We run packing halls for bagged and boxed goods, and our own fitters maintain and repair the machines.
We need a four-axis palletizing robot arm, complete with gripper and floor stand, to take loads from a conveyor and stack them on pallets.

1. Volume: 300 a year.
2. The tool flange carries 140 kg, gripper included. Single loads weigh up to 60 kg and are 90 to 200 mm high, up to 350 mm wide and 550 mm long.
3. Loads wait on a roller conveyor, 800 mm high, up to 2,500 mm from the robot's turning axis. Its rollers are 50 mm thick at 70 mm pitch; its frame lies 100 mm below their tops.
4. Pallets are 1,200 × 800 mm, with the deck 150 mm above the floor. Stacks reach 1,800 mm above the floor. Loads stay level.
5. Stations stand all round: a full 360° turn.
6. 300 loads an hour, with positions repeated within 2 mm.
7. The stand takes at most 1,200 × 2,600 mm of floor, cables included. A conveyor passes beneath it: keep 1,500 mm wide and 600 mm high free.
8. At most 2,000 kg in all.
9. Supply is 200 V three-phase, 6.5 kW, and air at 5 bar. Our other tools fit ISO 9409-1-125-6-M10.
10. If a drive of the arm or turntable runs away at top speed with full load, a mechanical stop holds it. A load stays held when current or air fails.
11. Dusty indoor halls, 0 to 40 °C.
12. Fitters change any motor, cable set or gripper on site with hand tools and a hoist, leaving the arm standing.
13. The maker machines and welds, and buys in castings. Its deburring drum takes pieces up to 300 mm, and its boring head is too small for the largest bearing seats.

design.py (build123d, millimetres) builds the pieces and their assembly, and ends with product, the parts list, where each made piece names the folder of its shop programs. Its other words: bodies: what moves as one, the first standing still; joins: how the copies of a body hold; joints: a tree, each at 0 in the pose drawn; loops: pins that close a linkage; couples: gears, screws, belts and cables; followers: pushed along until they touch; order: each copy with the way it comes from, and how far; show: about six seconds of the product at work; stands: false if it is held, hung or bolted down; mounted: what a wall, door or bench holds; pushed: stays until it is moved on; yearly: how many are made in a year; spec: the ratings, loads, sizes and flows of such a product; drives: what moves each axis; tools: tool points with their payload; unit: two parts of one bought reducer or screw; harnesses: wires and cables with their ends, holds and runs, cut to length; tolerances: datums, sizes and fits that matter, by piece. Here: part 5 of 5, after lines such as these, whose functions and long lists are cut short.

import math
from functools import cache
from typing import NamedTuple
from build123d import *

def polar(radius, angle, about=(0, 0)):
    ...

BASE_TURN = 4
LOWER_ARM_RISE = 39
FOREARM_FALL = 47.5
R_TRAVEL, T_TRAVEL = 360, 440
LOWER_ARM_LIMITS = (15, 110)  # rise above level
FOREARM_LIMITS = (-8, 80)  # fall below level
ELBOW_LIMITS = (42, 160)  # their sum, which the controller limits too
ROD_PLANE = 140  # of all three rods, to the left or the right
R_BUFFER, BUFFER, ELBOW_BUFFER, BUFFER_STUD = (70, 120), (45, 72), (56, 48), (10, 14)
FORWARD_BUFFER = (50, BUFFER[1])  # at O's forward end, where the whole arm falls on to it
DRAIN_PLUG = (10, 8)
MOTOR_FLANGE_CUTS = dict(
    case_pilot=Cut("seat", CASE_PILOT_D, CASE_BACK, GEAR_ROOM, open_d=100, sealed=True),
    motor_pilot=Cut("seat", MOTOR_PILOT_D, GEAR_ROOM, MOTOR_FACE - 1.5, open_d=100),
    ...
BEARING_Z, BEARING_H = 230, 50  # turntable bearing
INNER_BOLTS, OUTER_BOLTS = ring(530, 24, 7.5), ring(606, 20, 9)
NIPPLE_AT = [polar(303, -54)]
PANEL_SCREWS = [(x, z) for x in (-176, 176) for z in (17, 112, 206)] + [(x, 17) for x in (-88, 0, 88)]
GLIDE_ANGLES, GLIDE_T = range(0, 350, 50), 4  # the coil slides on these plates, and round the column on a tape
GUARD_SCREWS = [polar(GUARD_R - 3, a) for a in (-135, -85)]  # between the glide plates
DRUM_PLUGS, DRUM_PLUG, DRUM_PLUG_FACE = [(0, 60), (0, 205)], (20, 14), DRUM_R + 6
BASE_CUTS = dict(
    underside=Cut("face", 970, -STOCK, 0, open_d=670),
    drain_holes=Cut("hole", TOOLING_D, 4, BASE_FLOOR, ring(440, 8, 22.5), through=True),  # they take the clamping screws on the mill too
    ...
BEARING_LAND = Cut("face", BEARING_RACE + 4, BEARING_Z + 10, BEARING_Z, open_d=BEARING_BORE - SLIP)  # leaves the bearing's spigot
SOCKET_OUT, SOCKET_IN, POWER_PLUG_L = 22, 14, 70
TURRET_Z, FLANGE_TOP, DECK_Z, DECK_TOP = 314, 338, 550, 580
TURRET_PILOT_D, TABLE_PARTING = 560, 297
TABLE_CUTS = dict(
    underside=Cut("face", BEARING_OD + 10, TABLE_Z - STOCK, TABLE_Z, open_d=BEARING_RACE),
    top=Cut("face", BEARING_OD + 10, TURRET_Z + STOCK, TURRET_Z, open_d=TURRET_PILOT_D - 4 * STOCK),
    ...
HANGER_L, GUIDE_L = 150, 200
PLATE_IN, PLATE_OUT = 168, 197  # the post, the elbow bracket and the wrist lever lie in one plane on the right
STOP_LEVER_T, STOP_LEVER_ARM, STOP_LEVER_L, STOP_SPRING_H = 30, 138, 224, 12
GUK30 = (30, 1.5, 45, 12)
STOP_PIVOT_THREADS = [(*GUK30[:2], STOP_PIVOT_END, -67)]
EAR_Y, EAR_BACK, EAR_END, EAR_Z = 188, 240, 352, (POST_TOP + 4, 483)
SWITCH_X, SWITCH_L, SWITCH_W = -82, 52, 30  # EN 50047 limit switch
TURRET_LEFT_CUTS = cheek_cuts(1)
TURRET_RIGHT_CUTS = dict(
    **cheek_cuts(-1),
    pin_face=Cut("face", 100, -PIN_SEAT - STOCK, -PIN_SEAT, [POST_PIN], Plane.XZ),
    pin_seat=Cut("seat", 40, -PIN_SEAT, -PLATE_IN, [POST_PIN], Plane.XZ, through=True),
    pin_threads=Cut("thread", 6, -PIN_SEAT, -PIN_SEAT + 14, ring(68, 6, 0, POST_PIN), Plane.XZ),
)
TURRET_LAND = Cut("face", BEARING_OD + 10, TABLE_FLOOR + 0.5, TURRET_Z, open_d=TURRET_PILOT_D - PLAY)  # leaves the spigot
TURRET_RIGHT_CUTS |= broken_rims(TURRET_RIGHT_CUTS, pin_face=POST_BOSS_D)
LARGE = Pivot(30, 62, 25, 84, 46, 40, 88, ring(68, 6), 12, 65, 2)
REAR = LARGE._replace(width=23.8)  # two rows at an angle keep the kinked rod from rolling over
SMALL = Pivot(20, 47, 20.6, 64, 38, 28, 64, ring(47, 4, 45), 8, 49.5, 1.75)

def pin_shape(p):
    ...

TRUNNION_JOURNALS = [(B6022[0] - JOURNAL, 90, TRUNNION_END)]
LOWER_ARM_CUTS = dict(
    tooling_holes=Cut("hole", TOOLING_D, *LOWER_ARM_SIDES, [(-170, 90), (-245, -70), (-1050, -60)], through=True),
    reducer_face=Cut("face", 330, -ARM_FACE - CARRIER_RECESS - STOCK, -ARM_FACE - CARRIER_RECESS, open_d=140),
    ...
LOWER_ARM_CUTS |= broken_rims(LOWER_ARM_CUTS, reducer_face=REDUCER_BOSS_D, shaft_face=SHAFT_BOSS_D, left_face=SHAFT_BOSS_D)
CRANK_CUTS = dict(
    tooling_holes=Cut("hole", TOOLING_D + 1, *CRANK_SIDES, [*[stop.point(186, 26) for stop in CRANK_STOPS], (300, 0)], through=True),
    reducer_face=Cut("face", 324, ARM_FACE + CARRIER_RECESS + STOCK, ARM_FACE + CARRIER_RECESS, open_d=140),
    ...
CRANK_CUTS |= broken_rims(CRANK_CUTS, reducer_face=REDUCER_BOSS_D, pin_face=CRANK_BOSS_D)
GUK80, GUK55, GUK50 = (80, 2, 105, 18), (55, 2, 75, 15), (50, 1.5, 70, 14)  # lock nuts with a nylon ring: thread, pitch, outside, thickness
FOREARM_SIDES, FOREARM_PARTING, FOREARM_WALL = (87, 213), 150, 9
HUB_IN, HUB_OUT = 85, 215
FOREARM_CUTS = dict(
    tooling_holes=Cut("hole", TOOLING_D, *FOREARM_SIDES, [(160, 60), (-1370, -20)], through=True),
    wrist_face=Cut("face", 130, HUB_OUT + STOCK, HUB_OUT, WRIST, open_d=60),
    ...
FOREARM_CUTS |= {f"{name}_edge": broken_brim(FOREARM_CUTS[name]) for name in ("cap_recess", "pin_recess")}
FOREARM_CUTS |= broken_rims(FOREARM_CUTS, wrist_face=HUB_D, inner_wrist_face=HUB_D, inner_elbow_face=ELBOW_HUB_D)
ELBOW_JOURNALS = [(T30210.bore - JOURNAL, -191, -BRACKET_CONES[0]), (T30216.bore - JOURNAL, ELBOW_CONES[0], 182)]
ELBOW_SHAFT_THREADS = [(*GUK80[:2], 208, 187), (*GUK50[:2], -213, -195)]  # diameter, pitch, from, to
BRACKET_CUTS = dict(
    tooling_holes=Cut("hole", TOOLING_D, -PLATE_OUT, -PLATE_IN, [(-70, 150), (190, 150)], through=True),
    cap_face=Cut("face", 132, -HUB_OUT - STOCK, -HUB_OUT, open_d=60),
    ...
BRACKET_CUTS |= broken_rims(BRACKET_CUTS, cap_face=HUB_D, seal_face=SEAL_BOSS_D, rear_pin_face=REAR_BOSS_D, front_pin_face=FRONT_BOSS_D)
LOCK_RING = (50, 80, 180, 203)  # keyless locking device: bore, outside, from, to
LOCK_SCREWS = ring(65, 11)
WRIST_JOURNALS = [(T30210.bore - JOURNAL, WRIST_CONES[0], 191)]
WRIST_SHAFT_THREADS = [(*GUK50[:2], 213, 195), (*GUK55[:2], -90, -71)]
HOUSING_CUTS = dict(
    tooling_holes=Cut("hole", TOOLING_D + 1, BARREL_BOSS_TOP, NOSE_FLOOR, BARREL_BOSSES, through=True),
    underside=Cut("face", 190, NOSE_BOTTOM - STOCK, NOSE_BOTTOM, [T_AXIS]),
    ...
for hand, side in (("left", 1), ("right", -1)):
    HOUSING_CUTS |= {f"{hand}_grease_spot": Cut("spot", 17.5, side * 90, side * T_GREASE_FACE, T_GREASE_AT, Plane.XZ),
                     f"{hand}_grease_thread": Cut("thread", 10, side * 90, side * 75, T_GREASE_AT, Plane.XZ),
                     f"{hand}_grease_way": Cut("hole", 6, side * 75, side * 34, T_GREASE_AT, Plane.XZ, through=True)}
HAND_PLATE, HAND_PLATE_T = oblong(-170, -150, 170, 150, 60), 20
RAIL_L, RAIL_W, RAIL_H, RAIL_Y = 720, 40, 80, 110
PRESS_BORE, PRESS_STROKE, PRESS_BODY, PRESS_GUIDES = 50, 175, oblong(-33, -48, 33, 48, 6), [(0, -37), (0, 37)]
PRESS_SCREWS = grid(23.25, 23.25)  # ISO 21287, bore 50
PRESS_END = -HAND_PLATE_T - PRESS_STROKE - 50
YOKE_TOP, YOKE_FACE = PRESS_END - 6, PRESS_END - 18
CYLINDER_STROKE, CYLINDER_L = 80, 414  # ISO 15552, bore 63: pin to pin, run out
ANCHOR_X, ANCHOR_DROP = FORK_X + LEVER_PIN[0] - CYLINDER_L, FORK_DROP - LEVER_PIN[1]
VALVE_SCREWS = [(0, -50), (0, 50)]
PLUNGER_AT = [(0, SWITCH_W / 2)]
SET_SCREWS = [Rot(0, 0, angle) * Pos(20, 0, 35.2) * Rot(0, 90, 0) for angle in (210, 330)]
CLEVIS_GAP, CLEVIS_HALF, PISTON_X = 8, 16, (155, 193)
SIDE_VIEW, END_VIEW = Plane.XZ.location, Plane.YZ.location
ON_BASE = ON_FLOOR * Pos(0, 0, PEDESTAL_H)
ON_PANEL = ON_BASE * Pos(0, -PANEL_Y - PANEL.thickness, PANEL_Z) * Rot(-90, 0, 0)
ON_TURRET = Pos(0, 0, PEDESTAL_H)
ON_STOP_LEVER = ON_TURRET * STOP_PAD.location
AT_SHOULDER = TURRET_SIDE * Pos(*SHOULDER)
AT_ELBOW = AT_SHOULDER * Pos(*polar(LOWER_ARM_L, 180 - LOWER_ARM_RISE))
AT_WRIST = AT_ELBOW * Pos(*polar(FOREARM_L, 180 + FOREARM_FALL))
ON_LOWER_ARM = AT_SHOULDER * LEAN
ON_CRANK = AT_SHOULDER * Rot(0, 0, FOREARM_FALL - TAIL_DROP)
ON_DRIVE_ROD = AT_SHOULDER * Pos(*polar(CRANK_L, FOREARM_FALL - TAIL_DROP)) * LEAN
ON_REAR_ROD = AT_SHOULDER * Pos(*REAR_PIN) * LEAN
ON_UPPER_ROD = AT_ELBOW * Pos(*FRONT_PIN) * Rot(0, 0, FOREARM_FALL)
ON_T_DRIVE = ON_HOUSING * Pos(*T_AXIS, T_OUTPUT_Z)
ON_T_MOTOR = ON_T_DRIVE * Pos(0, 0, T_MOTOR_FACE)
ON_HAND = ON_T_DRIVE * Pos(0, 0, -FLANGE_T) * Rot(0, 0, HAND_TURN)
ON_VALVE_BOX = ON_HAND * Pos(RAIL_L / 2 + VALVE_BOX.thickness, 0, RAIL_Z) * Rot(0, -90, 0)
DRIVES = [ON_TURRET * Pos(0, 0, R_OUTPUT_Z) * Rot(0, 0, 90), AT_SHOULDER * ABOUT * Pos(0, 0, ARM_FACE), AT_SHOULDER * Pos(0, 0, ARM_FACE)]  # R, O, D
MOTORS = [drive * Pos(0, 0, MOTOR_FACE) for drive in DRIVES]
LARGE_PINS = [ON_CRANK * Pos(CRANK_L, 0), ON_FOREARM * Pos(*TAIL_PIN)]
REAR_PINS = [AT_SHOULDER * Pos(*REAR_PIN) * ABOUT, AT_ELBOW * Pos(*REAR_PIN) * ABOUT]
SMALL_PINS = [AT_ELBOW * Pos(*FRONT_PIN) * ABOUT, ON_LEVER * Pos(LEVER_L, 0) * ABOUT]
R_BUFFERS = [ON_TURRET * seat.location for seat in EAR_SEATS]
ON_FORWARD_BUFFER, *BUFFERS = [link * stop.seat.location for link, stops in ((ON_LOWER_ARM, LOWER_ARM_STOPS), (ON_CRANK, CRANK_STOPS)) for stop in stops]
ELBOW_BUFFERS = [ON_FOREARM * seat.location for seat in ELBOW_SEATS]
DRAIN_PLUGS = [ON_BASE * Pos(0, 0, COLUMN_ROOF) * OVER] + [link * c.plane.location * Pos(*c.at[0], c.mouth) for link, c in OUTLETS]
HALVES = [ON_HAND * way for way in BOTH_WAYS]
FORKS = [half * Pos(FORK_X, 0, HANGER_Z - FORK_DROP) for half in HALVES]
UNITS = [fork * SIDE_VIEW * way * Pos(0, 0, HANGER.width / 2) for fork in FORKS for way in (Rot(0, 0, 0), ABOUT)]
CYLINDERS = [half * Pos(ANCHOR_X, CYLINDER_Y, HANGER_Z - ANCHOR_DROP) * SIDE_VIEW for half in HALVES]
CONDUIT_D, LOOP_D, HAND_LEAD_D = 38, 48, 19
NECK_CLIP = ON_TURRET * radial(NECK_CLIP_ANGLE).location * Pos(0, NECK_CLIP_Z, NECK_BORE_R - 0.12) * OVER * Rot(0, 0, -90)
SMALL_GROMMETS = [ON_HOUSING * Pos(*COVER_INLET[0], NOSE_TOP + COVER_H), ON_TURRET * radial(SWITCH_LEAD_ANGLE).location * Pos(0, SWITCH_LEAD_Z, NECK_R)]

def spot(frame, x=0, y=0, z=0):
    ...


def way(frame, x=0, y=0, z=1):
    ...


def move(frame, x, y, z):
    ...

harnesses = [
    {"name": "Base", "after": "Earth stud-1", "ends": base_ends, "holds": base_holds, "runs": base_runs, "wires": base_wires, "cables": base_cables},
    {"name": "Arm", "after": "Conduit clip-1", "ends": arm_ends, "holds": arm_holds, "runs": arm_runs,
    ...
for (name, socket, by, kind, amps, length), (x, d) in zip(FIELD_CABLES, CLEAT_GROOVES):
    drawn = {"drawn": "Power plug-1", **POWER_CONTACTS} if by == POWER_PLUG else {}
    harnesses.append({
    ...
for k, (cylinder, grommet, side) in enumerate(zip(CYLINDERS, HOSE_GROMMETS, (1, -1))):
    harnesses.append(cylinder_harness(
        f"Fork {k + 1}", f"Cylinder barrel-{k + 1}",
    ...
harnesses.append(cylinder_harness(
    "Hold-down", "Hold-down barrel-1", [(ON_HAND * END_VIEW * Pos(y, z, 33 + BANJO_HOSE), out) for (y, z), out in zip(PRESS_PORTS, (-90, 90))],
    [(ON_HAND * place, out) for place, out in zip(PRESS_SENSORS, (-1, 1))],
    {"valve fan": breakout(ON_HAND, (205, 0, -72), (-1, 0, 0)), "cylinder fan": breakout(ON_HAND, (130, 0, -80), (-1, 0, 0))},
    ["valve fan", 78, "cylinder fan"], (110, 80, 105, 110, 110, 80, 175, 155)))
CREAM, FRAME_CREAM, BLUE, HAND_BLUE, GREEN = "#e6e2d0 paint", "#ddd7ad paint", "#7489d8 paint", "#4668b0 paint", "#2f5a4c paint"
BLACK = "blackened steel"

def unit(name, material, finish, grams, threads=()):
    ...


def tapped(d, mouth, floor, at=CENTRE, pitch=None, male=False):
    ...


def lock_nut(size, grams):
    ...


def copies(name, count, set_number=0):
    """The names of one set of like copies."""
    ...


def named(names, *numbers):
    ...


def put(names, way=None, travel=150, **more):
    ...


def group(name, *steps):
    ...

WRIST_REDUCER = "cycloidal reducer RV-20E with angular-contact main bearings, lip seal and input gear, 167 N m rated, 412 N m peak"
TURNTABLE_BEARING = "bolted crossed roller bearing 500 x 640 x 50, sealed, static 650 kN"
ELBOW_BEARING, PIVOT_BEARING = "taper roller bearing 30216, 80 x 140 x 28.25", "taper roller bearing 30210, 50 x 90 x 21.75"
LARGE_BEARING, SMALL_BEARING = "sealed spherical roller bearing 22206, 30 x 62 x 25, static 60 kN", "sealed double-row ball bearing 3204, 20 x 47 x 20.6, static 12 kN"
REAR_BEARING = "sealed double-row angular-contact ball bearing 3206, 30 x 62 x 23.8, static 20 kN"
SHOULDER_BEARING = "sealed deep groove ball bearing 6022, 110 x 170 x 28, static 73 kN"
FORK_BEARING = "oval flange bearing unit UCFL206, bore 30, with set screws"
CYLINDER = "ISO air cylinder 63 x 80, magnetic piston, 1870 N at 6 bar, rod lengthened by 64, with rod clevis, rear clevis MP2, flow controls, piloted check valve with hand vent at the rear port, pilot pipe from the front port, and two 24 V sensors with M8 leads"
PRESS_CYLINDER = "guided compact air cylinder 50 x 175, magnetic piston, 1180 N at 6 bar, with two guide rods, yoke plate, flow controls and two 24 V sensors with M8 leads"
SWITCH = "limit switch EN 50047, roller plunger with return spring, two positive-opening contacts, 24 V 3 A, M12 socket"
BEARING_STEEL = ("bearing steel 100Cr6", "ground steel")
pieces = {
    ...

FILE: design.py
    "Wrist input gear": unit(WRIST_REDUCER, "steel", "ground steel", 65),
    "Motor key": unit("parallel key DIN 6885 A 12 x 8 x 40", "steel", "steel", 28),
    "Wrist motor key": unit("parallel key DIN 6885 A 5 x 5 x 20", "steel", "steel", 4),
    "Wrist key": unit("parallel key DIN 6885 A 16 x 10 x 125", "steel", "steel", 150),
    "Turntable bearing inner ring": unit(TURNTABLE_BEARING, *BEARING_STEEL, 22000),
    "Turntable bearing outer ring": unit(TURNTABLE_BEARING, *BEARING_STEEL, 23000, tapped(12, BEARING_H, 0, OUTER_BOLTS)),
    "Shoulder bearing outer ring": unit(SHOULDER_BEARING, *BEARING_STEEL, 850),
    "Shoulder bearing inner ring": unit(SHOULDER_BEARING, *BEARING_STEEL, 1150),
    "Elbow bearing cup": unit(ELBOW_BEARING, *BEARING_STEEL, 528),
    "Elbow bearing cone": unit(ELBOW_BEARING, *BEARING_STEEL, 1072),
    "Pivot bearing cup": unit(PIVOT_BEARING, *BEARING_STEEL, 180),
    "Pivot bearing cone": unit(PIVOT_BEARING, *BEARING_STEEL, 360),
    "Large rod bearing outer ring": unit(LARGE_BEARING, *BEARING_STEEL, 190),
    "Large rod bearing inner ring": unit(LARGE_BEARING, *BEARING_STEEL, 150),
    "Rear rod bearing outer ring": unit(REAR_BEARING, *BEARING_STEEL, 165),
    "Rear rod bearing inner ring": unit(REAR_BEARING, *BEARING_STEEL, 125),
    "Small rod bearing outer ring": unit(SMALL_BEARING, *BEARING_STEEL, 95),
    "Small rod bearing inner ring": unit(SMALL_BEARING, *BEARING_STEEL, 65),
    **{f"{size} circlip": {**unit("bore circlip DIN 472 62 x 2, groove 65 x 2.15", "spring steel", BLACK, 11), "flexible": True} for size in ("Large", "Rear")},
    "Small circlip": {**unit("bore circlip DIN 472 47 x 1.75, groove 49.5 x 1.85", "spring steel", BLACK, 6), "flexible": True},
    "Elbow seal": unit("rotary shaft seal 100 x 140 x 12, type A, nbr", "rubber", "black rubber", 130),
    "Pivot seal": unit("rotary shaft seal 70 x 90 x 10, type A, nbr", "rubber", "black rubber", 50),
    "Elbow lock nut": lock_nut(GUK80, 430),
    "Pivot lock nut": lock_nut(GUK50, 160),
    "Wrist lock nut": lock_nut(GUK55, 190),
    "Collision clamp": unit("keyless locking device 50 x 80, double taper clamp ring, 11 screws M8 at 34.5 N m", "steel", "steel", 480, tapped(8, LOCK_RING[3], LOCK_RING[2], LOCK_SCREWS)),
    "Grease nipple": unit("short straight grease nipple M6, 7 across flats", "zinc steel", "zinc steel", 3, tapped(6, 0, -5.5, male=True)),
    "Grease plug": unit("screw plug M10 with bonded seal, hexagon socket 5", "steel", BLACK, 10, tapped(10, 0, -10, male=True)),
    "Drain plug": unit("taper screw plug M10, hexagon socket 5, with sealant", "steel", BLACK, 4, tapped(DRAIN_PLUG[0], 0, -DRAIN_PLUG[1], male=True)),
    "Drum plug": unit("taper screw plug M20, hexagon socket 10", "steel", CREAM, 30, tapped(DRUM_PLUG[0], 0, -DRUM_PLUG[1], male=True)),
    **{f"{name} buffer": unit(f"emergency crush buffer {d} x {length}, {rating}, with M10 stud", "TPE", "black rubber", grams, tapped(BUFFER_STUD[0], 0, -BUFFER_STUD[1], male=True))
       for name, (d, length), rating, grams in (("Turret", R_BUFFER, "stroke 61, 9300 J, 215 kN, steel strike cap", 710), ("Stop", BUFFER, "stroke 38, 2400 J, 89 kN", 155),
                                                ("Forward", FORWARD_BUFFER, "stroke 38, 2950 J, 110 kN, steel strike cap", 230), ("Elbow", ELBOW_BUFFER, "stroke 25, 2500 J, 137 kN", 160))},
    "Friction spring": unit("stack of three disc springs DIN 2093 C, 71 x 36 x 2, free 13.8, 2700 N at 12", "spring steel", BLACK, 138),
    "Stop lock nut": lock_nut(GUK30, 60),
    "Glide tape": {**unit("self-adhesive polyester glide tape 120 x 0.5", "PET", "white plastic", 50), "flexible": True},
    "Limit switch": unit(SWITCH, "zinc", "dark grey paint", 250),
    "Limit switch plunger": unit(SWITCH, "steel", "steel", 14),
    "Power socket": unit("circular panel socket, shell size 40, 29 pins, 13 of them for 14 mm2 and 46 A, 500 V, thread M63", "aluminium", "dark grey paint", 300,
                         tapped(63, 0, SOCKET_IN, pitch=1.5, male=True) + tapped(61, -5, -SOCKET_OUT, pitch=1.5, male=True)),
    "Power plug": unit("circular cable plug, shell size 40, 29 pins, with coupling nut and cable clamp", "aluminium", "dark grey paint", 380, tapped(61, -14, 0, pitch=1.5)),
    "Power back shell": unit("back shell for shell size 40, with cable clamp", "aluminium", "dark grey paint", 150, tapped(63, -5.5, 0, pitch=1.5)),
    "Encoder socket": unit("circular panel socket M23, 19 pins, 100 V 8 A, thread M25", "aluminium", "dark grey paint", 55, tapped(25, 0, SOCKET_IN, pitch=1.5, male=True)),
    "Signal socket": unit("circular panel socket M23, 17 pins, 100 V 8 A, thread M25", "aluminium", "dark grey paint", 55, tapped(25, 0, SOCKET_IN, pitch=1.5, male=True)),
    "Air bulkhead": unit("push-in bulkhead union for 10 mm hose, thread M16", "brass", "nickel", 35, tapped(16, 0, SOCKET_IN, pitch=1.5, male=True)),
    "Power socket nut": unit("hex lock nut M63x1.5, 70 across flats, 6 high", "brass", "nickel", 57, tapped(63, 0, 6, pitch=1.5)),
    "Signal socket nut": unit("hex lock nut M25x1.5, 30 across flats, 3.5 high", "brass", "nickel", 9, tapped(25, 0, 3.5, pitch=1.5)),
    "Air bulkhead nut": unit("hex lock nut M16x1.5, 19 across flats, 2.8 high", "brass", "nickel", 3, tapped(16, 0, 2.8, pitch=1.5)),
    "Harness pillar": unit("hexagon spacer 16 x 150, M10 male, M6 female", "zinc steel", "zinc steel", 265, tapped(10, 0, -16, male=True) + tapped(6, HANGER_L, HANGER_L - 14)),
    "Guide pillar": unit("round spacer 16 x 200, M10 male, with a hexagon end", "zinc steel", "zinc steel", 320, tapped(10, 0, -16, male=True)),
    "Earth stud": unit("earthing stud M6 with toothed collar and nut", "brass", "nickel", 12, tapped(6, 0, -14, male=True)),
    "Loop clip": unit(f"conduit P-clip {LOOP_D} mm, rubber-lined steel, for an M6 screw", "zinc steel", "zinc steel", 29),
    "Conduit clip": unit(f"conduit P-clip {CONDUIT_D} mm, rubber-lined steel, for an M6 screw", "zinc steel", "zinc steel", 23),
    "Hand lead clip": unit(f"harness P-clip {HAND_LEAD_D} mm, rubber-lined steel, for an M6 screw", "zinc steel", "zinc steel", 12),
    "Neck clip": unit(f"harness P-clip {HAND_LEAD_D} mm, rubber-lined steel, for an M6 screw", "zinc steel", "zinc steel", 12),
    "Hand socket": unit("circular panel feed-through socket M12, 12 pins, 30 V 1.5 A, thread M16", "brass", "nickel", 35, tapped(16, 0, SOCKET_IN, pitch=1.5, male=True)),
    "Lead grommet": unit("split cable grommet for a 50 hole", "rubber", "black rubber", 35),
    "Small grommet": unit("split cable grommet for a 20 hole", "rubber", "black rubber", 3),
    "Hose grommet": unit("split cable grommet for a 25 hole", "rubber", "black rubber", 4),
    "Conduit gland": unit("conduit gland M32 for corrugated conduit 29", "PA6", "black plastic", 25, tapped(32, 0, -13, male=True)),
    "Slot nut": unit("slot nut M8 for slot 8", "zinc steel", "zinc steel", 14, tapped(8, -4, -10.8)),
    "Fork bearing housing": unit(FORK_BEARING, "cast iron", HAND_BLUE, 620),
    "Fork bearing insert": unit(FORK_BEARING, *BEARING_STEEL, 310, [{**tapped(6, 0, 0)[0], "from": spot(place), "to": spot(place, z=-5)} for place in SET_SCREWS]),
    "Cylinder barrel": unit(CYLINDER, "aluminium", "aluminium", 1950),
    "Cylinder rod": unit(CYLINDER, "steel", "chrome", 950),
    "Hold-down barrel": unit(PRESS_CYLINDER, "aluminium", "aluminium", 2100, tapped(8, -HAND_PLATE_T, -HAND_PLATE_T - 18, PRESS_SCREWS)),
    "Hold-down rod": unit(PRESS_CYLINDER, "steel", "chrome", 1320, tapped(6, YOKE_FACE, YOKE_TOP, PRESS_SCREWS)),
    "Anchor pin": unit("clevis pin 16 x 75 with circlip groove", "steel", "zinc steel", 124),
    "Clevis pin": unit("clevis pin 16 x 37 with circlip groove", "steel", "zinc steel", 64),
    "Clevis circlip": {"bought": "DIN6799 12"},
    "Clevis bush": unit("wrapped bush 16 x 18 x 15, PTFE-lined steel", "steel", "steel", 6),
    "Rivet nut": {**unit("blind rivet nut M6, flat head, sheet 0.5-3, steel", "zinc steel", "zinc steel", 4.3, tapped(6, -4.7, -11.2)), "set": True},
    "Valve block": unit("valve manifold, two bistable 5/2 double-solenoid valves 24 V DC 3 W, inlet check valve, lockable dump valve, pressure switch, regulator for the hold-down, "
                        "push-in fittings, silencers, six M8 inputs and M12 socket", "aluminium", "aluminium", 1100, tapped(6, 0, 14, VALVE_SCREWS)),
}
for name, threads in (("Elbow shaft", ELBOW_SHAFT_THREADS), ("Wrist shaft", WRIST_SHAFT_THREADS), ("Stop pivot", STOP_PIVOT_THREADS)):
    pieces[name]["threads"] = [tapped(d, start, end, pitch=pitch, male=True)[0] for d, pitch, start, end in threads]


def drive_case(k):
    return (named("Reducer case, Reducer O ring, Motor flange, Motor O ring, Main motor stator, Main motor brake, Main motor encoder", k + 1)
            + copies("Case screw", 24, k) + copies("Grease plug", 2, k) + copies("Motor screw", 4, k))


def drive_output(k):
    return named("Reducer carrier", k + 1) + copies("Carrier screw", 12, k)


def pin_screws(size, n):
    return copies(f"{size} pin screw", len((SMALL if size == "Small" else LARGE).head_screws), n - 1)


def pin_set(size, n):
    return named(f"{size} pin, {size} sleeve, {size} sleeve screw, {size} rod bearing inner ring", n) + pin_screws(size, n)


def eye_set(size, *numbers):
    return named(f"{size} eye, {size} rod bearing outer ring, {size} circlip", *numbers)


def stud_set(*numbers):
    return named("Clip stud, Conduit clip", *numbers) + named("Clip screw", *[n + 2 for n in numbers])


ROTOR = "Main motor rotor, Motor key, Input gear, Input gear screw"
bodies = {
    "base": ["Base-1"],
    "turret": named("Turret, Turntable, Turntable bearing outer ring, Grease nipple, Limit switch, Harness pillar, Guide pillar, Neck clip, Conduit gland, Rating plate")
    + named("Stop pivot, Stop lock nut, Friction spring, Turret diamond pin") + ["Clip screw-10"] + copies("Small blanking screw", 4)
    + named("Loop clip, Clip screw, Small grommet", 2) + named("Stop pin, Turret buffer, Stop screw, Lead grommet, Switch screw", 1, 2) + copies("Turret screw", len(OUTER_BOLTS))
    + copies("Rating plate screw", 4) + drive_case(0) + drive_case(1) + drive_case(2) + pin_set("Rear", 1),
    "R rotor": named(ROTOR, 1),
    "O rotor": named(ROTOR, 2),
    "D rotor": named(ROTOR, 3),
    "stop lever": ["Stop lever-1"],
    "switch plunger": ["Limit switch plunger-1"],
    "lower arm": named("Lower arm, Trunnion, Shoulder bearing inner ring, Elbow shaft, Elbow lock nut") + drive_output(1)
    + copies("Trunnion screw", 8) + copies("Elbow shaft screw", 8) + copies("Elbow bearing cone", 2)
    + copies("Pivot bearing cone", 2, 1) + named("Pivot lock nut, Drain plug", 2) + named("Forward buffer, Stop buffer") + copies("Blanking screw", 4),
    "crank": ["Crank-1", "Shoulder bearing outer ring-1", "Drain plug-3"] + named("Stop buffer", 2, 3) + drive_output(2) + pin_set("Large", 1),
    "drive rod": ["Drive rod-1"] + eye_set("Large", 1, 2),
    "forearm": named("Forearm, Elbow seal, Elbow cap, Pivot seal, Bearing cap") + named("Elbow buffer, Elbow bearing cup, Pivot bearing cup", 1, 2) + copies("Cap screw", 4) + copies("Cap screw", 4, 3)
    + pin_set("Large", 2),
    "elbow bracket": ["Elbow bracket-1"] + named("Pivot seal, Bearing cap", 2) + copies("Pivot bearing cup", 2, 1) + copies("Cap screw", 4, 1) + pin_set("Rear", 2) + pin_set("Small", 1),
    "rear rod": ["Rear levelling rod-1"] + eye_set("Rear", 1, 2) + stud_set(1, 2),
    "upper rod": ["Upper levelling rod-1"] + eye_set("Small", 1, 2) + stud_set(3, 4, 5),
    "wrist": named("Wrist housing, Wrist shaft, Wrist key, Wrist lock nut, Pivot lock nut, Wrist lever, Collision clamp, Wrist reducer case, Wrist O ring, Wrist motor stator, "
                   "Wrist motor O ring, Motor cover, Small grommet, Hand lead clip") + copies("Grease plug", 2, 3) + ["Bearing cap-3", "Clip screw-8"] + copies("Pivot bearing cone", 2) + copies("Cap screw", 4, 2)
    + copies("Collision clamp screw", 11) + copies("Wrist case screw", 16) + copies("Wrist motor screw", 4) + copies("Motor cover screw", 4) + pin_set("Small", 2)
    + ["Hand socket-1", "Air bulkhead-2"] + named("Air bulkhead nut", 2, 3),
    "T rotor": named("Wrist motor rotor, Wrist motor key, Wrist input gear, Wrist gear screw"),
    "hand": named("Tool flange, Wrist reducer carrier, Hand plate, Centring ring, Hand dowel, Valve box, Valve block, Hold-down barrel") + named("Hand beam, Hanger, Hanger tube, Hose grommet, Valve screw", 1, 2)
    + copies("Tool flange screw", 6) + copies("Hand screw", 6) + copies("Slot nut", 14) + copies("Beam screw", 6) + copies("Hanger screw", 8) + copies("Fork bearing housing", 4)
    + copies("Fork bearing screw", 8) + copies("Fork bearing nut", 8) + named("Valve box screw, Cylinder lug, Clevis bush, Hold-down screw", 1, 2, 3, 4)
    + ["Hand lead clip-2", "Clip screw-9", "Drain plug-4"],
    "hold-down": named("Hold-down rod, Hold-down grid, Hold-down pad") + copies("Grid screw", 4),
}
for k in (0, 1):
    bodies[f"fork {k + 1}"] = (named("Fork shaft, Fork lever, Tine bar, Side plate", k + 1) + copies("Fork arm", 2, k) + copies("Tine", 8, k) + copies("Side plate screw", 3, k)
                               + copies("Fork bearing insert", 2, k) + copies("Set screw", 4, k) + copies("Rivet nut", 3, k) + [f"Clevis bush-{k + 5}"])
    bodies[f"barrel {k + 1}"] = named("Cylinder barrel, Anchor pin, Clevis circlip", k + 1)
    bodies[f"piston {k + 1}"] = named("Cylinder rod, Clevis pin", k + 1) + [f"Clevis circlip-{k + 3}"]


def joined(how, one, others):
    return [[other, one, how] for other in others]


joins = [  # welds are MAG fillets and butts; the tines are TIG welded with 309L filler
    *joined("weld", "Side beam-1", named("End beam, Cross beam", 1, 2) + named("Pedestal post", 2, 3) + ["Top plate-1"]),
    *joined("weld", "Side beam-2", named("End beam, Cross beam", 1, 2) + named("Pedestal post", 1, 4) + ["Top plate-1"]),
    *[join for n in (1, 2, 3, 4) for join in joined("weld", f"Pedestal post-{n}", [f"Floor plate-{n}", f"End panel-{(n + 1) // 2}"])],
    *joined("weld", "Drive rod-1", named("Large eye", 1, 2)),
    *joined("weld", "Rear levelling rod-1", named("Rear eye", 1, 2) + named("Clip stud", 1, 2)),
    *joined("weld", "Upper levelling rod-1", named("Small eye", 1, 2) + named("Clip stud", 3, 4, 5)),
    *joined("press", "Connector panel-1", copies("Clinch nut", 2)),
    *joined("press", "Battery cover-1", copies("Standoff", 4)),
    ["Glide tape-1", "Base-1", "glue"],
    ["Hold-down pad-1", "Hold-down grid-1", "glue"],
    *joined("press", "Top plate-1", named("Base dowel, Base diamond pin")),
    ["Turret diamond pin-1", "Turntable-1", "press"],
    ["Shoulder bearing outer ring-1", "Crank-1", "press"],
    *joined("press", "Hanger-1", copies("Hose grommet", 2)),
    *[[clip_name, pin, "snap"] for clip_name, pin in zip(copies("Clevis circlip", 4), copies("Anchor pin", 2) + copies("Clevis pin", 2))],
    *joined("press", "Turret-1", named("Lead grommet", 1, 2) + ["Small grommet-2"]),
    ["Small grommet-1", "Motor cover-1", "press"],
    ["Hand dowel-1", "Hand plate-1", "press"],
    *joined("press", "Forearm-1", named("Elbow bearing cup, Pivot bearing cup", 1, 2) + named("Elbow seal, Pivot seal")),
    *joined("press", "Elbow bracket-1", named("Pivot bearing cup", 3, 4) + ["Pivot seal-2"]),
    ["Collision clamp-1", "Wrist shaft-1", "clamp"],
    ["Collision clamp-1", "Wrist lever-1", "clamp"],
]
for k in (0, 1):
    joins += [*joined("weld", f"Hanger-{k + 1}", [f"Hanger tube-{k + 1}"] + copies("Cylinder lug", 2, 1 - k)),
              *joined("weld", f"Fork shaft-{k + 1}", copies("Fork arm", 2, k) + [f"Fork lever-{k + 1}"]),
              *joined("weld", f"Tine bar-{k + 1}", copies("Fork arm", 2, k) + copies("Tine", 8, k)),
              *joined("stake", f"Tine bar-{k + 1}", copies("Rivet nut", 3, k)),
              *[[bush, lug, "press"] for bush, lug in zip(copies("Clevis bush", 2, k), copies("Cylinder lug", 2, k))], [f"Clevis bush-{k + 5}", f"Fork lever-{k + 1}", "press"]]

UP, DOWN, LEFT, RIGHT, BACK = [0, 0, 1], [0, 0, -1], [0, -1, 0], [0, 1, 0], [1, 0, 0]


def hinge(name, on, moves, frame, **more):
    return {"name": name, "type": "hinge", "on": on, "moves": moves, "at": spot(frame), "axis": way(frame), **more}


def loop(first, second, frame):
    return {"between": [first, second], "at": spot(frame), "axis": way(frame)}


IN_ROD = Pos(0, 0, ROD_PLANE)
T_MIDDLE = -40  # the hand's lead hangs in front of the wrist
R_MIDDLE = BASE_TURN - 90  # the arm points away from the connectors
STOP_SWING = 17  # where the stop lever meets its buffers

joints = [  # O and D reach the ends of their ranges only where the other leaves the elbow within its own
    hinge("R", "base", "turret", ON_TURRET * Pos(0, 0, BEARING_Z + BEARING_H / 2), range=[R_MIDDLE - R_TRAVEL / 2, R_MIDDLE + R_TRAVEL / 2]),
    hinge("O", "turret", "lower arm", AT_SHOULDER, range=[LOWER_ARM_RISE - rise for rise in LOWER_ARM_LIMITS[::-1]], after={"D": -20}),
    hinge("D", "turret", "crank", AT_SHOULDER, range=[fall - FOREARM_FALL for fall in FOREARM_LIMITS], after={"O": -22}),
    hinge("T", "wrist", "hand", ON_T_DRIVE, range=[T_MIDDLE - T_TRAVEL / 2, T_MIDDLE + T_TRAVEL / 2]),
    hinge("elbow", "lower arm", "forearm", AT_ELBOW * Pos(0, 0, FOREARM_PARTING), range=[bend - LOWER_ARM_RISE - FOREARM_FALL for bend in ELBOW_LIMITS]),
    hinge("wrist pivot", "forearm", "wrist", AT_WRIST * Pos(0, 0, FOREARM_PARTING)),
    hinge("bracket pivot", "lower arm", "elbow bracket", AT_ELBOW * Pos(0, 0, -PLATE_IN)),
    hinge("crank pin", "crank", "drive rod", LARGE_PINS[0] * IN_ROD),
    hinge("post pin", "turret", "rear rod", REAR_PINS[0] * IN_ROD),
    hinge("bracket pin", "elbow bracket", "upper rod", SMALL_PINS[0] * IN_ROD),
    *[hinge(f"{axis} motor", "turret", f"{axis} rotor", motor) for axis, motor in zip("ROD", MOTORS)],
    hinge("T motor", "wrist", "T rotor", ON_T_MOTOR),
    hinge("stop swing", "turret", "stop lever", ON_STOP_LEVER * Pos(0, 0, STOP_LEVER_T / 2), range=[-STOP_SWING, STOP_SWING], holds_by=["Friction spring-1", "Stop lever-1"]),
    {"name": "overtravel", "type": "slide", "on": "turret", "moves": "switch plunger", "at": spot(ON_STOP_LEVER, SWITCH_X + 12, *PLUNGER_AT[0]), "axis": LEFT, "range": [0, 6]},
    {"name": "press", "type": "slide", "on": "hand", "moves": "hold-down", "at": spot(ON_HAND, z=PRESS_END), "axis": DOWN, "range": [0, PRESS_STROKE]},
]
loops = [loop("drive rod", "forearm", LARGE_PINS[1] * IN_ROD), loop("rear rod", "elbow bracket", REAR_PINS[1] * IN_ROD), loop("upper rod", "wrist", SMALL_PINS[1] * IN_ROD)]
for n, fork, cylinder in zip((1, 2), FORKS, CYLINDERS):
    joints += [hinge(f"fork pivot {n}", "hand", f"fork {n}", fork * SIDE_VIEW), hinge(f"cylinder pivot {n}", "hand", f"barrel {n}", cylinder),
               {"name": f"grip {n}", "type": "slide", "on": f"barrel {n}", "moves": f"piston {n}", "at": spot(cylinder, PISTON_X[1]), "axis": way(cylinder, 1, 0, 0), "range": [-CYLINDER_STROKE, 0]}]
    loops += [loop(f"piston {n}", f"fork {n}", cylinder * Pos(CYLINDER_L, 0))]

RATIOS = {"R": 129, "O": 154.8, "D": 154.8, "T": 105}  # of motor to carrier, as each motor sits on its reducer's case
EFFICIENCY = 0.8


# Peak torque on R is for an emergency stop. The controller starts and stops R with 5400 N m at most.
def servo(axis, by, rated, peak, rpm, brake):
    """Rated and peak torque hold up to the motor's rated speed, and fall from there to its top speed."""
    gain = RATIOS[axis] * EFFICIENCY
    return {"joint": axis, "by": by, "rated": round(rated * gain), "peak": round(peak * gain), "speed": int(6 * rpm / RATIOS[axis]), "brake": brake}


def reducer_steps(k):
    out, n = way(DRIVES[k]), k + 1
    return [put(named("Reducer case, Reducer carrier", n), out, 200), put(copies("Carrier screw", 12, k), out, 200), put(f"Reducer O ring-{n}", out), put(f"Motor flange-{n}", out),
            put(copies("Case screw", 24, k) + copies("Grease plug", 2, k), out), put(f"Motor O ring-{n}", out)]


def motor_steps(k):
    out, n = way(MOTORS[k]), k + 1
    shaft_end = way(MOTORS[k], 0, 0, -1)
    return [group(f"motor {n}", put(named("Main motor stator, Main motor brake, Main motor encoder, Main motor rotor", n)), put(f"Motor key-{n}", way(MOTORS[k], 1, 0, 0)),
                  put(f"Input gear-{n}", shaft_end), put(f"Input gear screw-{n}", shaft_end)),
            put(f"@motor {n}", out, 200), put(copies("Motor screw", 4, k), out, 350)]


def rod_steps(name, size, pins, numbers, ends, studs=()):
    """Eyes and studs are welded on; then each eye takes its bearing and circlip."""
    out, inward = way(pins[numbers[0] - 1]), way(pins[numbers[0] - 1], 0, 0, -1)
    steps = [put(f"{name}-1"), *[put(f"{size} eye-{n}", end) for n, end in zip(numbers, ends)]]
    steps += [put(named("Clip stud", *studs), out)] if studs else []
    for n in numbers:
        steps += [put(named(f"{size} rod bearing outer ring, {size} rod bearing inner ring", n), inward), put(f"{size} circlip-{n}", inward)]
    return group(name, *steps)


def pin_steps(size, pins, n):
    out, inward = way(pins[n - 1]), way(pins[n - 1], 0, 0, -1)
    return [put(f"{size} pin-{n}", out), put(pin_screws(size, n), out), put(f"{size} sleeve-{n}", inward, 60), put(f"{size} sleeve screw-{n}", inward, 60)]


def fork_steps(k):
    n, near, far = k + 1, way(FORKS[k], 0, -1, 0), way(FORKS[k], 0, 1, 0)
    inward = way(FORKS[k], -1, 0, 0)
    return [group(f"fork {n}", put(f"Fork shaft-{n}"), put(f"Fork arm-{2 * k + 1}", near), put(f"Fork arm-{2 * k + 2}", far), put(f"Fork lever-{n}", far), put(f"Tine bar-{n}", inward),
                  put(copies("Tine", 8, k), DOWN), put(f"Clevis bush-{k + 5}", far), put(copies("Rivet nut", 3, k), inward, 250),
                  put(f"Side plate-{n}", inward, 250), put(copies("Side plate screw", 3, k), inward, 250),
                  put(named("Fork bearing housing, Fork bearing insert", 2 * k + 1), near), put(named("Fork bearing housing, Fork bearing insert", 2 * k + 2), far)),
            put(f"@fork {n}", DOWN, 200),
            put(copies("Fork bearing screw", 2, 2 * k), near), put(copies("Fork bearing nut", 2, 2 * k), path=[move(FORKS[k], 0, 24, 0), [0, 0, -60], move(FORKS[k], 0, -300, 0)]),
            put(copies("Fork bearing screw", 2, 2 * k + 1), far), put(copies("Fork bearing nut", 2, 2 * k + 1), path=[move(FORKS[k], 0, -24, 0), [0, 0, -60], move(FORKS[k], 0, 300, 0)]),
            *[put(name, way(unit * place), 40) for name, (unit, place) in zip(copies("Set screw", 4, k), [(u, p) for u in UNITS[2 * k:2 * k + 2] for p in SET_SCREWS])]]


def cylinder_steps(k):
    """The cylinder with its rear pin, and the rod's pin, which follows the fork."""
    def pin(name, n, x):
        return [put(f"{name}-{k + 1}", path=[move(CYLINDERS[k], *step) for step in ((0, 0, 85), (0, -150, 0), (-x, 0, 0), (0, 0, 400))]),
                put(f"Clevis circlip-{n}", path=[move(CYLINDERS[k], *step) for step in ((0, -160, 0), (-x, 0, 0), (0, 0, -300))])]

    return ([put(named("Cylinder barrel, Cylinder rod", k + 1), DOWN, 300), *pin("Anchor pin", k + 1, ANCHOR_X)],
            pin("Clevis pin", k + 3, ANCHOR_X + CYLINDER_L))


def screwed_in(name, frames, *numbers):
    """Plugs and buffers, each along its own axis."""
    return [put(f"{name}-{n}", way(frames[n - 1]), 60) for n in numbers]


PANEL_OUT, PANEL_IN = way(ON_PANEL, 0, 0, -1), way(ON_PANEL)
ALONG_HAND = way(ON_HAND, 1, 0, 0)
order = [  # the reducers are filled with grease last, through their plugs; that is no step here
    put(copies("Floor plate", 4)), put(copies("Pedestal post", 4), UP), put(copies("Side beam", 2), UP), put(copies("End beam", 2) + copies("Cross beam", 2), UP, 200),
    put("End panel-1", PANEL_OUT), put("End panel-2", PANEL_IN), put("Top plate-1", UP),
    group("base", put("Base-1"), put("Stop post-1", UP), put(copies("Stop post screw", 4), UP), put("Drain plug-1", DOWN, 250), put(copies("Drum plug", 2), way(ON_BASE, 1, 0, 0))),
    put(named("Base dowel, Base diamond pin"), UP), put("@base", UP), put(copies("Base washer", 8), UP, 350), put(copies("Base screw", 8), UP, 350),
    *[put(f"Glide plate-{n}", path=[[0, 0, 20], move(ON_BASE, 0, -400, 0)], turn={"at": spot(ON_BASE), "axis": UP, "angle": (90 - GLIDE_ANGLES[n - 1]) % 360 - 180}) for n in (3, 2, 4, 1, 5, 7)],
    put("Glide plate-6", path=[[0, 0, 30], move(ON_BASE, 85, -45, 0), move(ON_BASE, 0, -400, 0)]),
    put(copies("Glide screw", 2 * len(GLIDE_ANGLES)), UP, 300), put("Glide tape-1", in_place="wound"),
    *[put(f"Coil guard-{n}", path=[[0, 0, 40], move(ON_BASE, *polar(750, -125), 0)], turn={"at": spot(ON_BASE), "axis": UP, "angle": 59}) for n in (1, 2)],
    *[put(name, path=[[0, 0, 70], move(ON_BASE, -0.3 * x, -0.3 * y, 0), [0, 0, 300]]) for n, (x, y) in enumerate(GUARD_SCREWS, 1) for name in named("Guard washer, Guard screw", n)],
    *[put(name, path=[[0, 0, 70], move(ON_BASE, -200, -70, 0), move(ON_BASE, 0, -400, 0)]) for name in named("Loop clip, Clip screw")],
    put("Earth stud-1", path=[[0, 0, 30], move(ON_BASE, 0, -150, 0)]),
    put(named("Turntable bearing inner ring, Turntable bearing outer ring"), UP), put(copies("Inner ring screw", 24), UP),
    group("turntable", put("Turntable-1"), put(named("Harness pillar, Guide pillar"), DOWN), put("Loop clip-2", DOWN), put("Clip screw-2", DOWN), put("Turret diamond pin-1", UP)),
    put("Fitting ring-1", UP), put("@turntable", UP, 250), *reducer_steps(0), *motor_steps(0),
    group("turret", put("Turret-1"), put("Stop pin-1", LEFT, 100), put("Stop pin-2", RIGHT, 100), put(copies("Stop screw", 2), [-1, 0, 0]),
          put("Rating plate-1", RIGHT), put(copies("Rating plate screw", 4), RIGHT),
          *[put(name, path=[move(NECK_CLIP, 0, 0, 60), [0, 0, -300]]) for name in ("Neck clip-1", "Clip screw-10")]),
    put("@turret", UP, 450), put("Grease nipple-1", path=[[0, 0, 30], [*NIPPLE_AT[0], 0]]),
    *[put(name, path=[[0, 0, 100], [x, y * (abs(y) > EAR_Y), 0]]) for name, (x, y) in zip(copies("Turret screw", len(OUTER_BOLTS)), OUTER_BOLTS)],
    *[put(f"Turret buffer-{n}", path=[move(place, 0, 0, 20), [150, 0, 0]]) for n, place in enumerate(R_BUFFERS, 1)],
    put("Lead grommet-1", RIGHT), put("Lead grommet-2", LEFT), put("Conduit gland-1", BACK), put("Small grommet-2", way(SMALL_GROMMETS[1]), 60),
    *[put(name, way(ON_STOP_LEVER)) for name in named("Stop lever, Friction spring, Stop pivot")], put("Stop lock nut-1", path=[move(ON_STOP_LEVER, 0, 0, -25), [0, 0, 300]]),
    put(named("Limit switch, Limit switch plunger"), way(ON_STOP_LEVER)), put(copies("Switch screw", 2), way(ON_STOP_LEVER)),
    group("crank", put("Crank-1"), *screwed_in("Drain plug", DRAIN_PLUGS, 3), *screwed_in("Stop buffer", BUFFERS, 2, 3),
          put(named("Shoulder bearing outer ring, Shoulder bearing inner ring"), LEFT)),
    group("lower arm", put("Lower arm-1"), *screwed_in("Drain plug", DRAIN_PLUGS, 2), *screwed_in("Forward buffer", [ON_FORWARD_BUFFER], 1), *screwed_in("Stop buffer", BUFFERS, 1),
          put(copies("Blanking screw", 4), way(ON_LOWER_ARM, 0, 1, 0)), put("Trunnion-1", LEFT), put(copies("Trunnion screw", 8), LEFT), put("@crank", LEFT)),
    put("@lower arm", UP, 550), *reducer_steps(1), *reducer_steps(2), *motor_steps(1), *motor_steps(2),  # D's reducer is bolted last, where the trunnion has centred the crank
    put(copies("Small blanking screw", 2), LEFT), put(copies("Small blanking screw", 2, 1), BACK),
    put("Elbow shaft-1", RIGHT, 400), put(copies("Elbow shaft screw", 8), RIGHT),
    group("forearm", put("Forearm-1"), *screwed_in("Elbow buffer", ELBOW_BUFFERS, 1, 2),
          put(named("Elbow bearing cup, Pivot bearing cup", 1), RIGHT), put(named("Elbow bearing cup, Pivot bearing cup", 2), LEFT),
          put(named("Elbow bearing cone, Pivot bearing cone", 1), RIGHT), put(named("Elbow seal, Pivot seal"), RIGHT)),
    put("@forearm", LEFT, 200), put("Elbow bearing cone-2", LEFT), put("Elbow lock nut-1", LEFT), put("Elbow cap-1", LEFT), put(copies("Cap screw", 4, 3), LEFT),
    group("bracket", put("Elbow bracket-1"), put("Pivot bearing cup-3", LEFT), put("Pivot bearing cup-4", RIGHT), put("Pivot bearing cone-3", LEFT), put("Pivot seal-2", LEFT)),
    put("@bracket", RIGHT), put("Pivot bearing cone-4", RIGHT), put("Pivot lock nut-2", RIGHT), put("Bearing cap-2", RIGHT), put(copies("Cap screw", 4, 1), RIGHT),
    rod_steps("Drive rod", "Large", LARGE_PINS, (1, 2), [way(ON_DRIVE_ROD, x, 0, 0) for x in (1, -1)]),
    put("@Drive rod", way(ON_CRANK, 1, -0.5, 0), 250), *pin_steps("Large", LARGE_PINS, 1), *pin_steps("Large", LARGE_PINS, 2),
    rod_steps("Rear levelling rod", "Rear", REAR_PINS, (1, 2), [way(ON_REAR_ROD, 1, -1, 0), way(ON_REAR_ROD, -1, 0, 0)], (1, 2)),
    put("@Rear levelling rod", way(ON_REAR_ROD, 0, 1, 0), 200), *pin_steps("Rear", REAR_PINS, 1), *pin_steps("Rear", REAR_PINS, 2),
    group("wrist reducer", put(named("Wrist reducer case, Wrist reducer carrier")), put("Wrist O ring-1", UP)),
    group("wrist motor", put(named("Wrist motor stator, Wrist motor rotor")), put("Wrist motor key-1", BACK), put("Wrist input gear-1", DOWN), put("Wrist gear screw-1", DOWN)),
    group("wrist", put("Wrist shaft-1"), put("Wrist key-1", UP), put("Wrist housing-1", RIGHT, 320), put("Wrist lock nut-1", RIGHT),
          put("@wrist reducer", DOWN), put(copies("Wrist case screw", 16), DOWN), put("Tool flange-1", DOWN), put(copies("Tool flange screw", 6), DOWN), *screwed_in("Drain plug", DRAIN_PLUGS, 4),
          put("Wrist motor O ring-1", UP), put("@wrist motor", UP), put(copies("Wrist motor screw", 4), UP), put("Grease plug-7", LEFT), put("Grease plug-8", RIGHT),
          put("Wrist lever-1", RIGHT), put("Collision clamp-1", RIGHT)),
    put("@wrist", RIGHT, 200), put("Pivot bearing cone-2", LEFT), put("Pivot lock nut-1", LEFT), put("Bearing cap-1", LEFT), put(copies("Cap screw", 4), LEFT),
    rod_steps("Upper levelling rod", "Small", SMALL_PINS, (1, 2), [way(ON_UPPER_ROD, x, 0, 0) for x in (1, -1)], (3, 4, 5)),
    put("@Upper levelling rod", way(ON_UPPER_ROD, 0, 1, 0), 200), *pin_steps("Small", SMALL_PINS, 1), *pin_steps("Small", SMALL_PINS, 2),
    put(copies("Collision clamp screw", 11), RIGHT), put("Bearing cap-3", RIGHT), put(copies("Cap screw", 4, 2), RIGHT),  # tightened with a spirit level on the tool flange
    put(copies("Conduit clip", 5), RIGHT), put(named("Clip screw", 3, 4, 5, 6, 7), RIGHT),
    *[group(f"hanger {k + 1}", put(f"Hanger-{k + 1}"), put(f"Hanger tube-{k + 1}", way(HALVES[k], 1, 0, 0)), put(copies("Cylinder lug", 2, 1 - k), DOWN, 250),
            *[put(bush, path=[move(CYLINDERS[1 - k], 0, 0, z), [0, 0, -250]]) for bush, z in zip(copies("Clevis bush", 2, 1 - k), (-18, 18))],
            *[put(copies("Hose grommet", 2), UP)] * (k == 0)) for k in (0, 1)],
    group("grid", put("Hold-down grid-1"), put("Hold-down pad-1", DOWN)),
    group("valves", put("Valve box-1"), put("Valve block-1", way(ON_VALVE_BOX)), put(copies("Valve screw", 2), ALONG_HAND)),
    fork_steps(0)[0], fork_steps(1)[0],
    group("hand", put(copies("Hand beam", 2)), put(copies("Slot nut", 14), ALONG_HAND, RAIL_L), put("Hand plate-1", UP),
          put(named("Hold-down barrel, Hold-down rod"), DOWN), put(copies("Hold-down screw", 4), UP),
          put(copies("Beam screw", 6) + named("Centring ring, Hand dowel"), UP),
          put("Hand lead clip-2", UP), put("Clip screw-9", UP),
          put("@hanger 1", DOWN), put("@hanger 2", DOWN), put(copies("Hanger screw", 8), DOWN, 250),
          *cylinder_steps(0)[0], *cylinder_steps(1)[0], *fork_steps(0)[1:], *fork_steps(1)[1:], *cylinder_steps(0)[1], *cylinder_steps(1)[1],
          put("@grid", path=[[0, 0, -80], move(ON_HAND, 0, 600, 0)]), put(copies("Grid screw", 4), DOWN, 300),
          put("@valves", ALONG_HAND), put(copies("Valve box screw", 4), ALONG_HAND)),
    put("@hand", DOWN), put(copies("Hand screw", 6), DOWN, 400),
    group("panel", put("Connector panel-1"), put(copies("Clinch nut", 2), PANEL_IN), put(named("Power socket, Encoder socket, Signal socket, Air bulkhead"), PANEL_OUT),
          put(named("Power socket nut, Air bulkhead nut") + copies("Signal socket nut", 2), PANEL_IN), put("Power back shell-1", PANEL_IN)),
    put("@panel", PANEL_OUT), put(copies("Panel screw", len(PANEL_SCREWS)), PANEL_OUT), put("Power plug-1", PANEL_OUT),
    group("battery", put("Battery cover-1"), put(copies("Standoff", 4), PANEL_OUT), put("Battery board-1", PANEL_IN), put(copies("Board screw", 4), PANEL_IN)),
    put("@battery", PANEL_OUT), put(copies("Battery cover screw", 2), PANEL_OUT),
    group("cover", put("Motor cover-1"), put(["Hand socket-1", "Air bulkhead-2"], [-1, 0, 0], 200), put(named("Air bulkhead nut", 2, 3), BACK)),
    put("@cover", UP), put(copies("Motor cover screw", 4), UP, 200), put(named("Small grommet, Hand lead clip"), UP), put("Clip screw-8", UP),
    put("Cable cleat-1", UP), put("Cable cleat-2", UP), put(copies("Cleat washer", 2), UP), put(copies("Cleat screw", 2), UP),
]


def fits(size, *seats, **more):
    """Seats that are held to an ISO band."""
    return [{"at": spot(c.plane.location, *c.at[0], (c.mouth + c.floor) / 2), "d": c.d, "size": size, **more} for c in seats]


def journals(*steps):
    """Ground journals are drawn in the middle of g6."""
    return {"features": [{"at": [d / 2, 0, (low + high) / 2], "size": "js6", "ra": 0.8} for d, low, high in steps]}


def on_skin(c):
    x, y = c.at[0]
    return spot(c.plane.location, x + c.d / 2, y, (c.mouth + c.floor) / 2)


tolerances = {
    "Base": {"features": fits("H7", BASE_CUTS["carrier_seat"]) + [{"at": [BEARING_LAND.open_d / 2, 0, BEARING_Z + 4], "size": "js7"}]},
    "Turntable": {"features": fits("H7", TABLE_CUTS["case_seat"])},
    "Turret": {"datums": [[TURRET_PILOT_D / 2 + 8, 0, TURRET_Z], [TURRET_LAND.open_d / 2, 0, TURRET_Z - 1]],  # both seats lie on one line, parallel to the flange
               "features": fits("H7", TURRET_LEFT_CUTS["case_seat"], TURRET_RIGHT_CUTS["case_seat"], position=0.05)},
    "Motor flange": {"features": fits("H7", MOTOR_FLANGE_CUTS["case_pilot"], MOTOR_FLANGE_CUTS["motor_pilot"])},
    "Lower arm": {"features": fits("H7", LOWER_ARM_CUTS["carrier_seat"], LOWER_ARM_CUTS["trunnion_seat"])},
    "Trunnion": journals(*TRUNNION_JOURNALS),
    "Crank": {"features": fits("H7", CRANK_CUTS["carrier_seat"]) + fits("JS7", CRANK_CUTS["bearing_seat"])},
    "Elbow shaft": journals(*ELBOW_JOURNALS),
    "Wrist shaft": journals(*WRIST_JOURNALS),
    **{f"{size} pin": journals(pin_shape(p).outside[0]) for size, p in (("Large", LARGE), ("Rear", REAR), ("Small", SMALL))},
    # Each pair of bearings acts about 90 apart: at the edge of their zones the elbow's tilt by 3.9 minutes and the wrist's by 2.8, and taper rollers bear 4
    "Forearm": {"datums": [[0, 80, HUB_IN], on_skin(FOREARM_CUTS["inner_elbow_seat"]), on_skin(FOREARM_CUTS["inner_wrist_seat"])],
                "features": [fit for joint, size, zone in (("elbow", "JS7", 0.2), ("wrist", "JS6", 0.15))  # each outer seat runs true to the inner one, which is its datum
                             for fit in fits(size, FOREARM_CUTS[f"inner_{joint}_seat"]) + fits(size, FOREARM_CUTS[f"outer_{joint}_seat"], position=zone)]},
    "Elbow bracket": {"datums": [[0, 53, -HUB_OUT], on_skin(BRACKET_CUTS["outer_seat"])],
                      "features": fits("JS6", BRACKET_CUTS["outer_seat"]) + fits("JS6", BRACKET_CUTS["inner_seat"], position=0.04)},
    "Wrist housing": {"features": fits("H7", HOUSING_CUTS["case_seat"])},
}

ROBOT_KG, HAND_KG, PEDESTAL_KG = 1250, 65, 450
product = {
    "name": "Four-axis palletizing robot arm",
    "yearly": 300,
    "pieces": pieces,
    "bodies": bodies,
    "joins": joins,
    "joints": joints,
    "loops": loops,
    "couples": [
        {"follows": "R motor", "drive": "R", "ratio": -RATIOS["R"], "between": ["Input gear-1", "Reducer carrier-1"], "unit": True},
        {"follows": "O motor", "drive": "O", "ratio": -RATIOS["O"], "between": ["Input gear-2", "Reducer carrier-2"], "unit": True},
        {"follows": "D motor", "drive": "D", "ratio": RATIOS["D"], "between": ["Input gear-3", "Reducer carrier-3"], "unit": True},
        {"follows": "T motor", "drive": "T", "ratio": RATIOS["T"], "between": ["Wrist input gear-1", "Wrist reducer carrier-1"], "unit": True}],
    "followers": [{"joint": "stop swing", "between": ["Stop lever-1", "Stop post-1"], "pushed": True},
                  {"joint": "overtravel", "between": ["Limit switch plunger-1", "Stop lever-1"], "toward": -1}],
    "drives": [*[servo(axis, named("Main motor stator, Main motor rotor", n), 35, 88, 3000, True) for n, axis in enumerate("ROD", 1)],
               servo("T", named("Wrist motor stator, Wrist motor rotor"), 1.27, 3.8, 5000, False),
               *[{"joint": f"grip {n}", "by": named("Cylinder barrel, Cylinder rod", n), "rated": 1559, "peak": 1870, "speed": 220} for n in (1, 2)],
               {"joint": "press", "by": named("Hold-down barrel, Hold-down rod"), "rated": 980, "peak": 1180, "speed": 400}],
    "tools": [{"on": "Tool flange-1", "at": spot(ON_HAND), "payload_kg": 140}],  # the rating includes the hand, which here counts on top of it
    "harnesses": harnesses,
    "order": order,
    "tolerances": tolerances,
    "show": [
        {"move": {"grip 1": -79, "grip 2": -79}, "seconds": 0.4},
        {"move": {"O": -45, "D": -40}, "seconds": 1},
        {"move": {"R": -100, "T": 100}, "seconds": 1.2},
        {"move": {"O": -20, "D": 2}, "seconds": 0.8},
        {"move": {"grip 1": 0, "grip 2": 0}, "seconds": 0.4},
        {"move": {"press": 100}, "seconds": 0.4},
        {"move": {"O": -50, "D": -48}, "seconds": 0.9},
        {"move": {"R": 0, "T": 0}, "seconds": 1.5},
        {"move": {"O": 0, "D": 0}, "seconds": 1},
        {"move": {"press": 0}, "seconds": 0.4}],
    "stands": False,
    "mounted": copies("Floor plate", 4),
    "spec": {"grams": 1000 * (ROBOT_KG + HAND_KG + PEDESTAL_KG), "volts": 200, "watts": 6500, "mates": [["Tool flange-1", "PCD 125"]]},
}
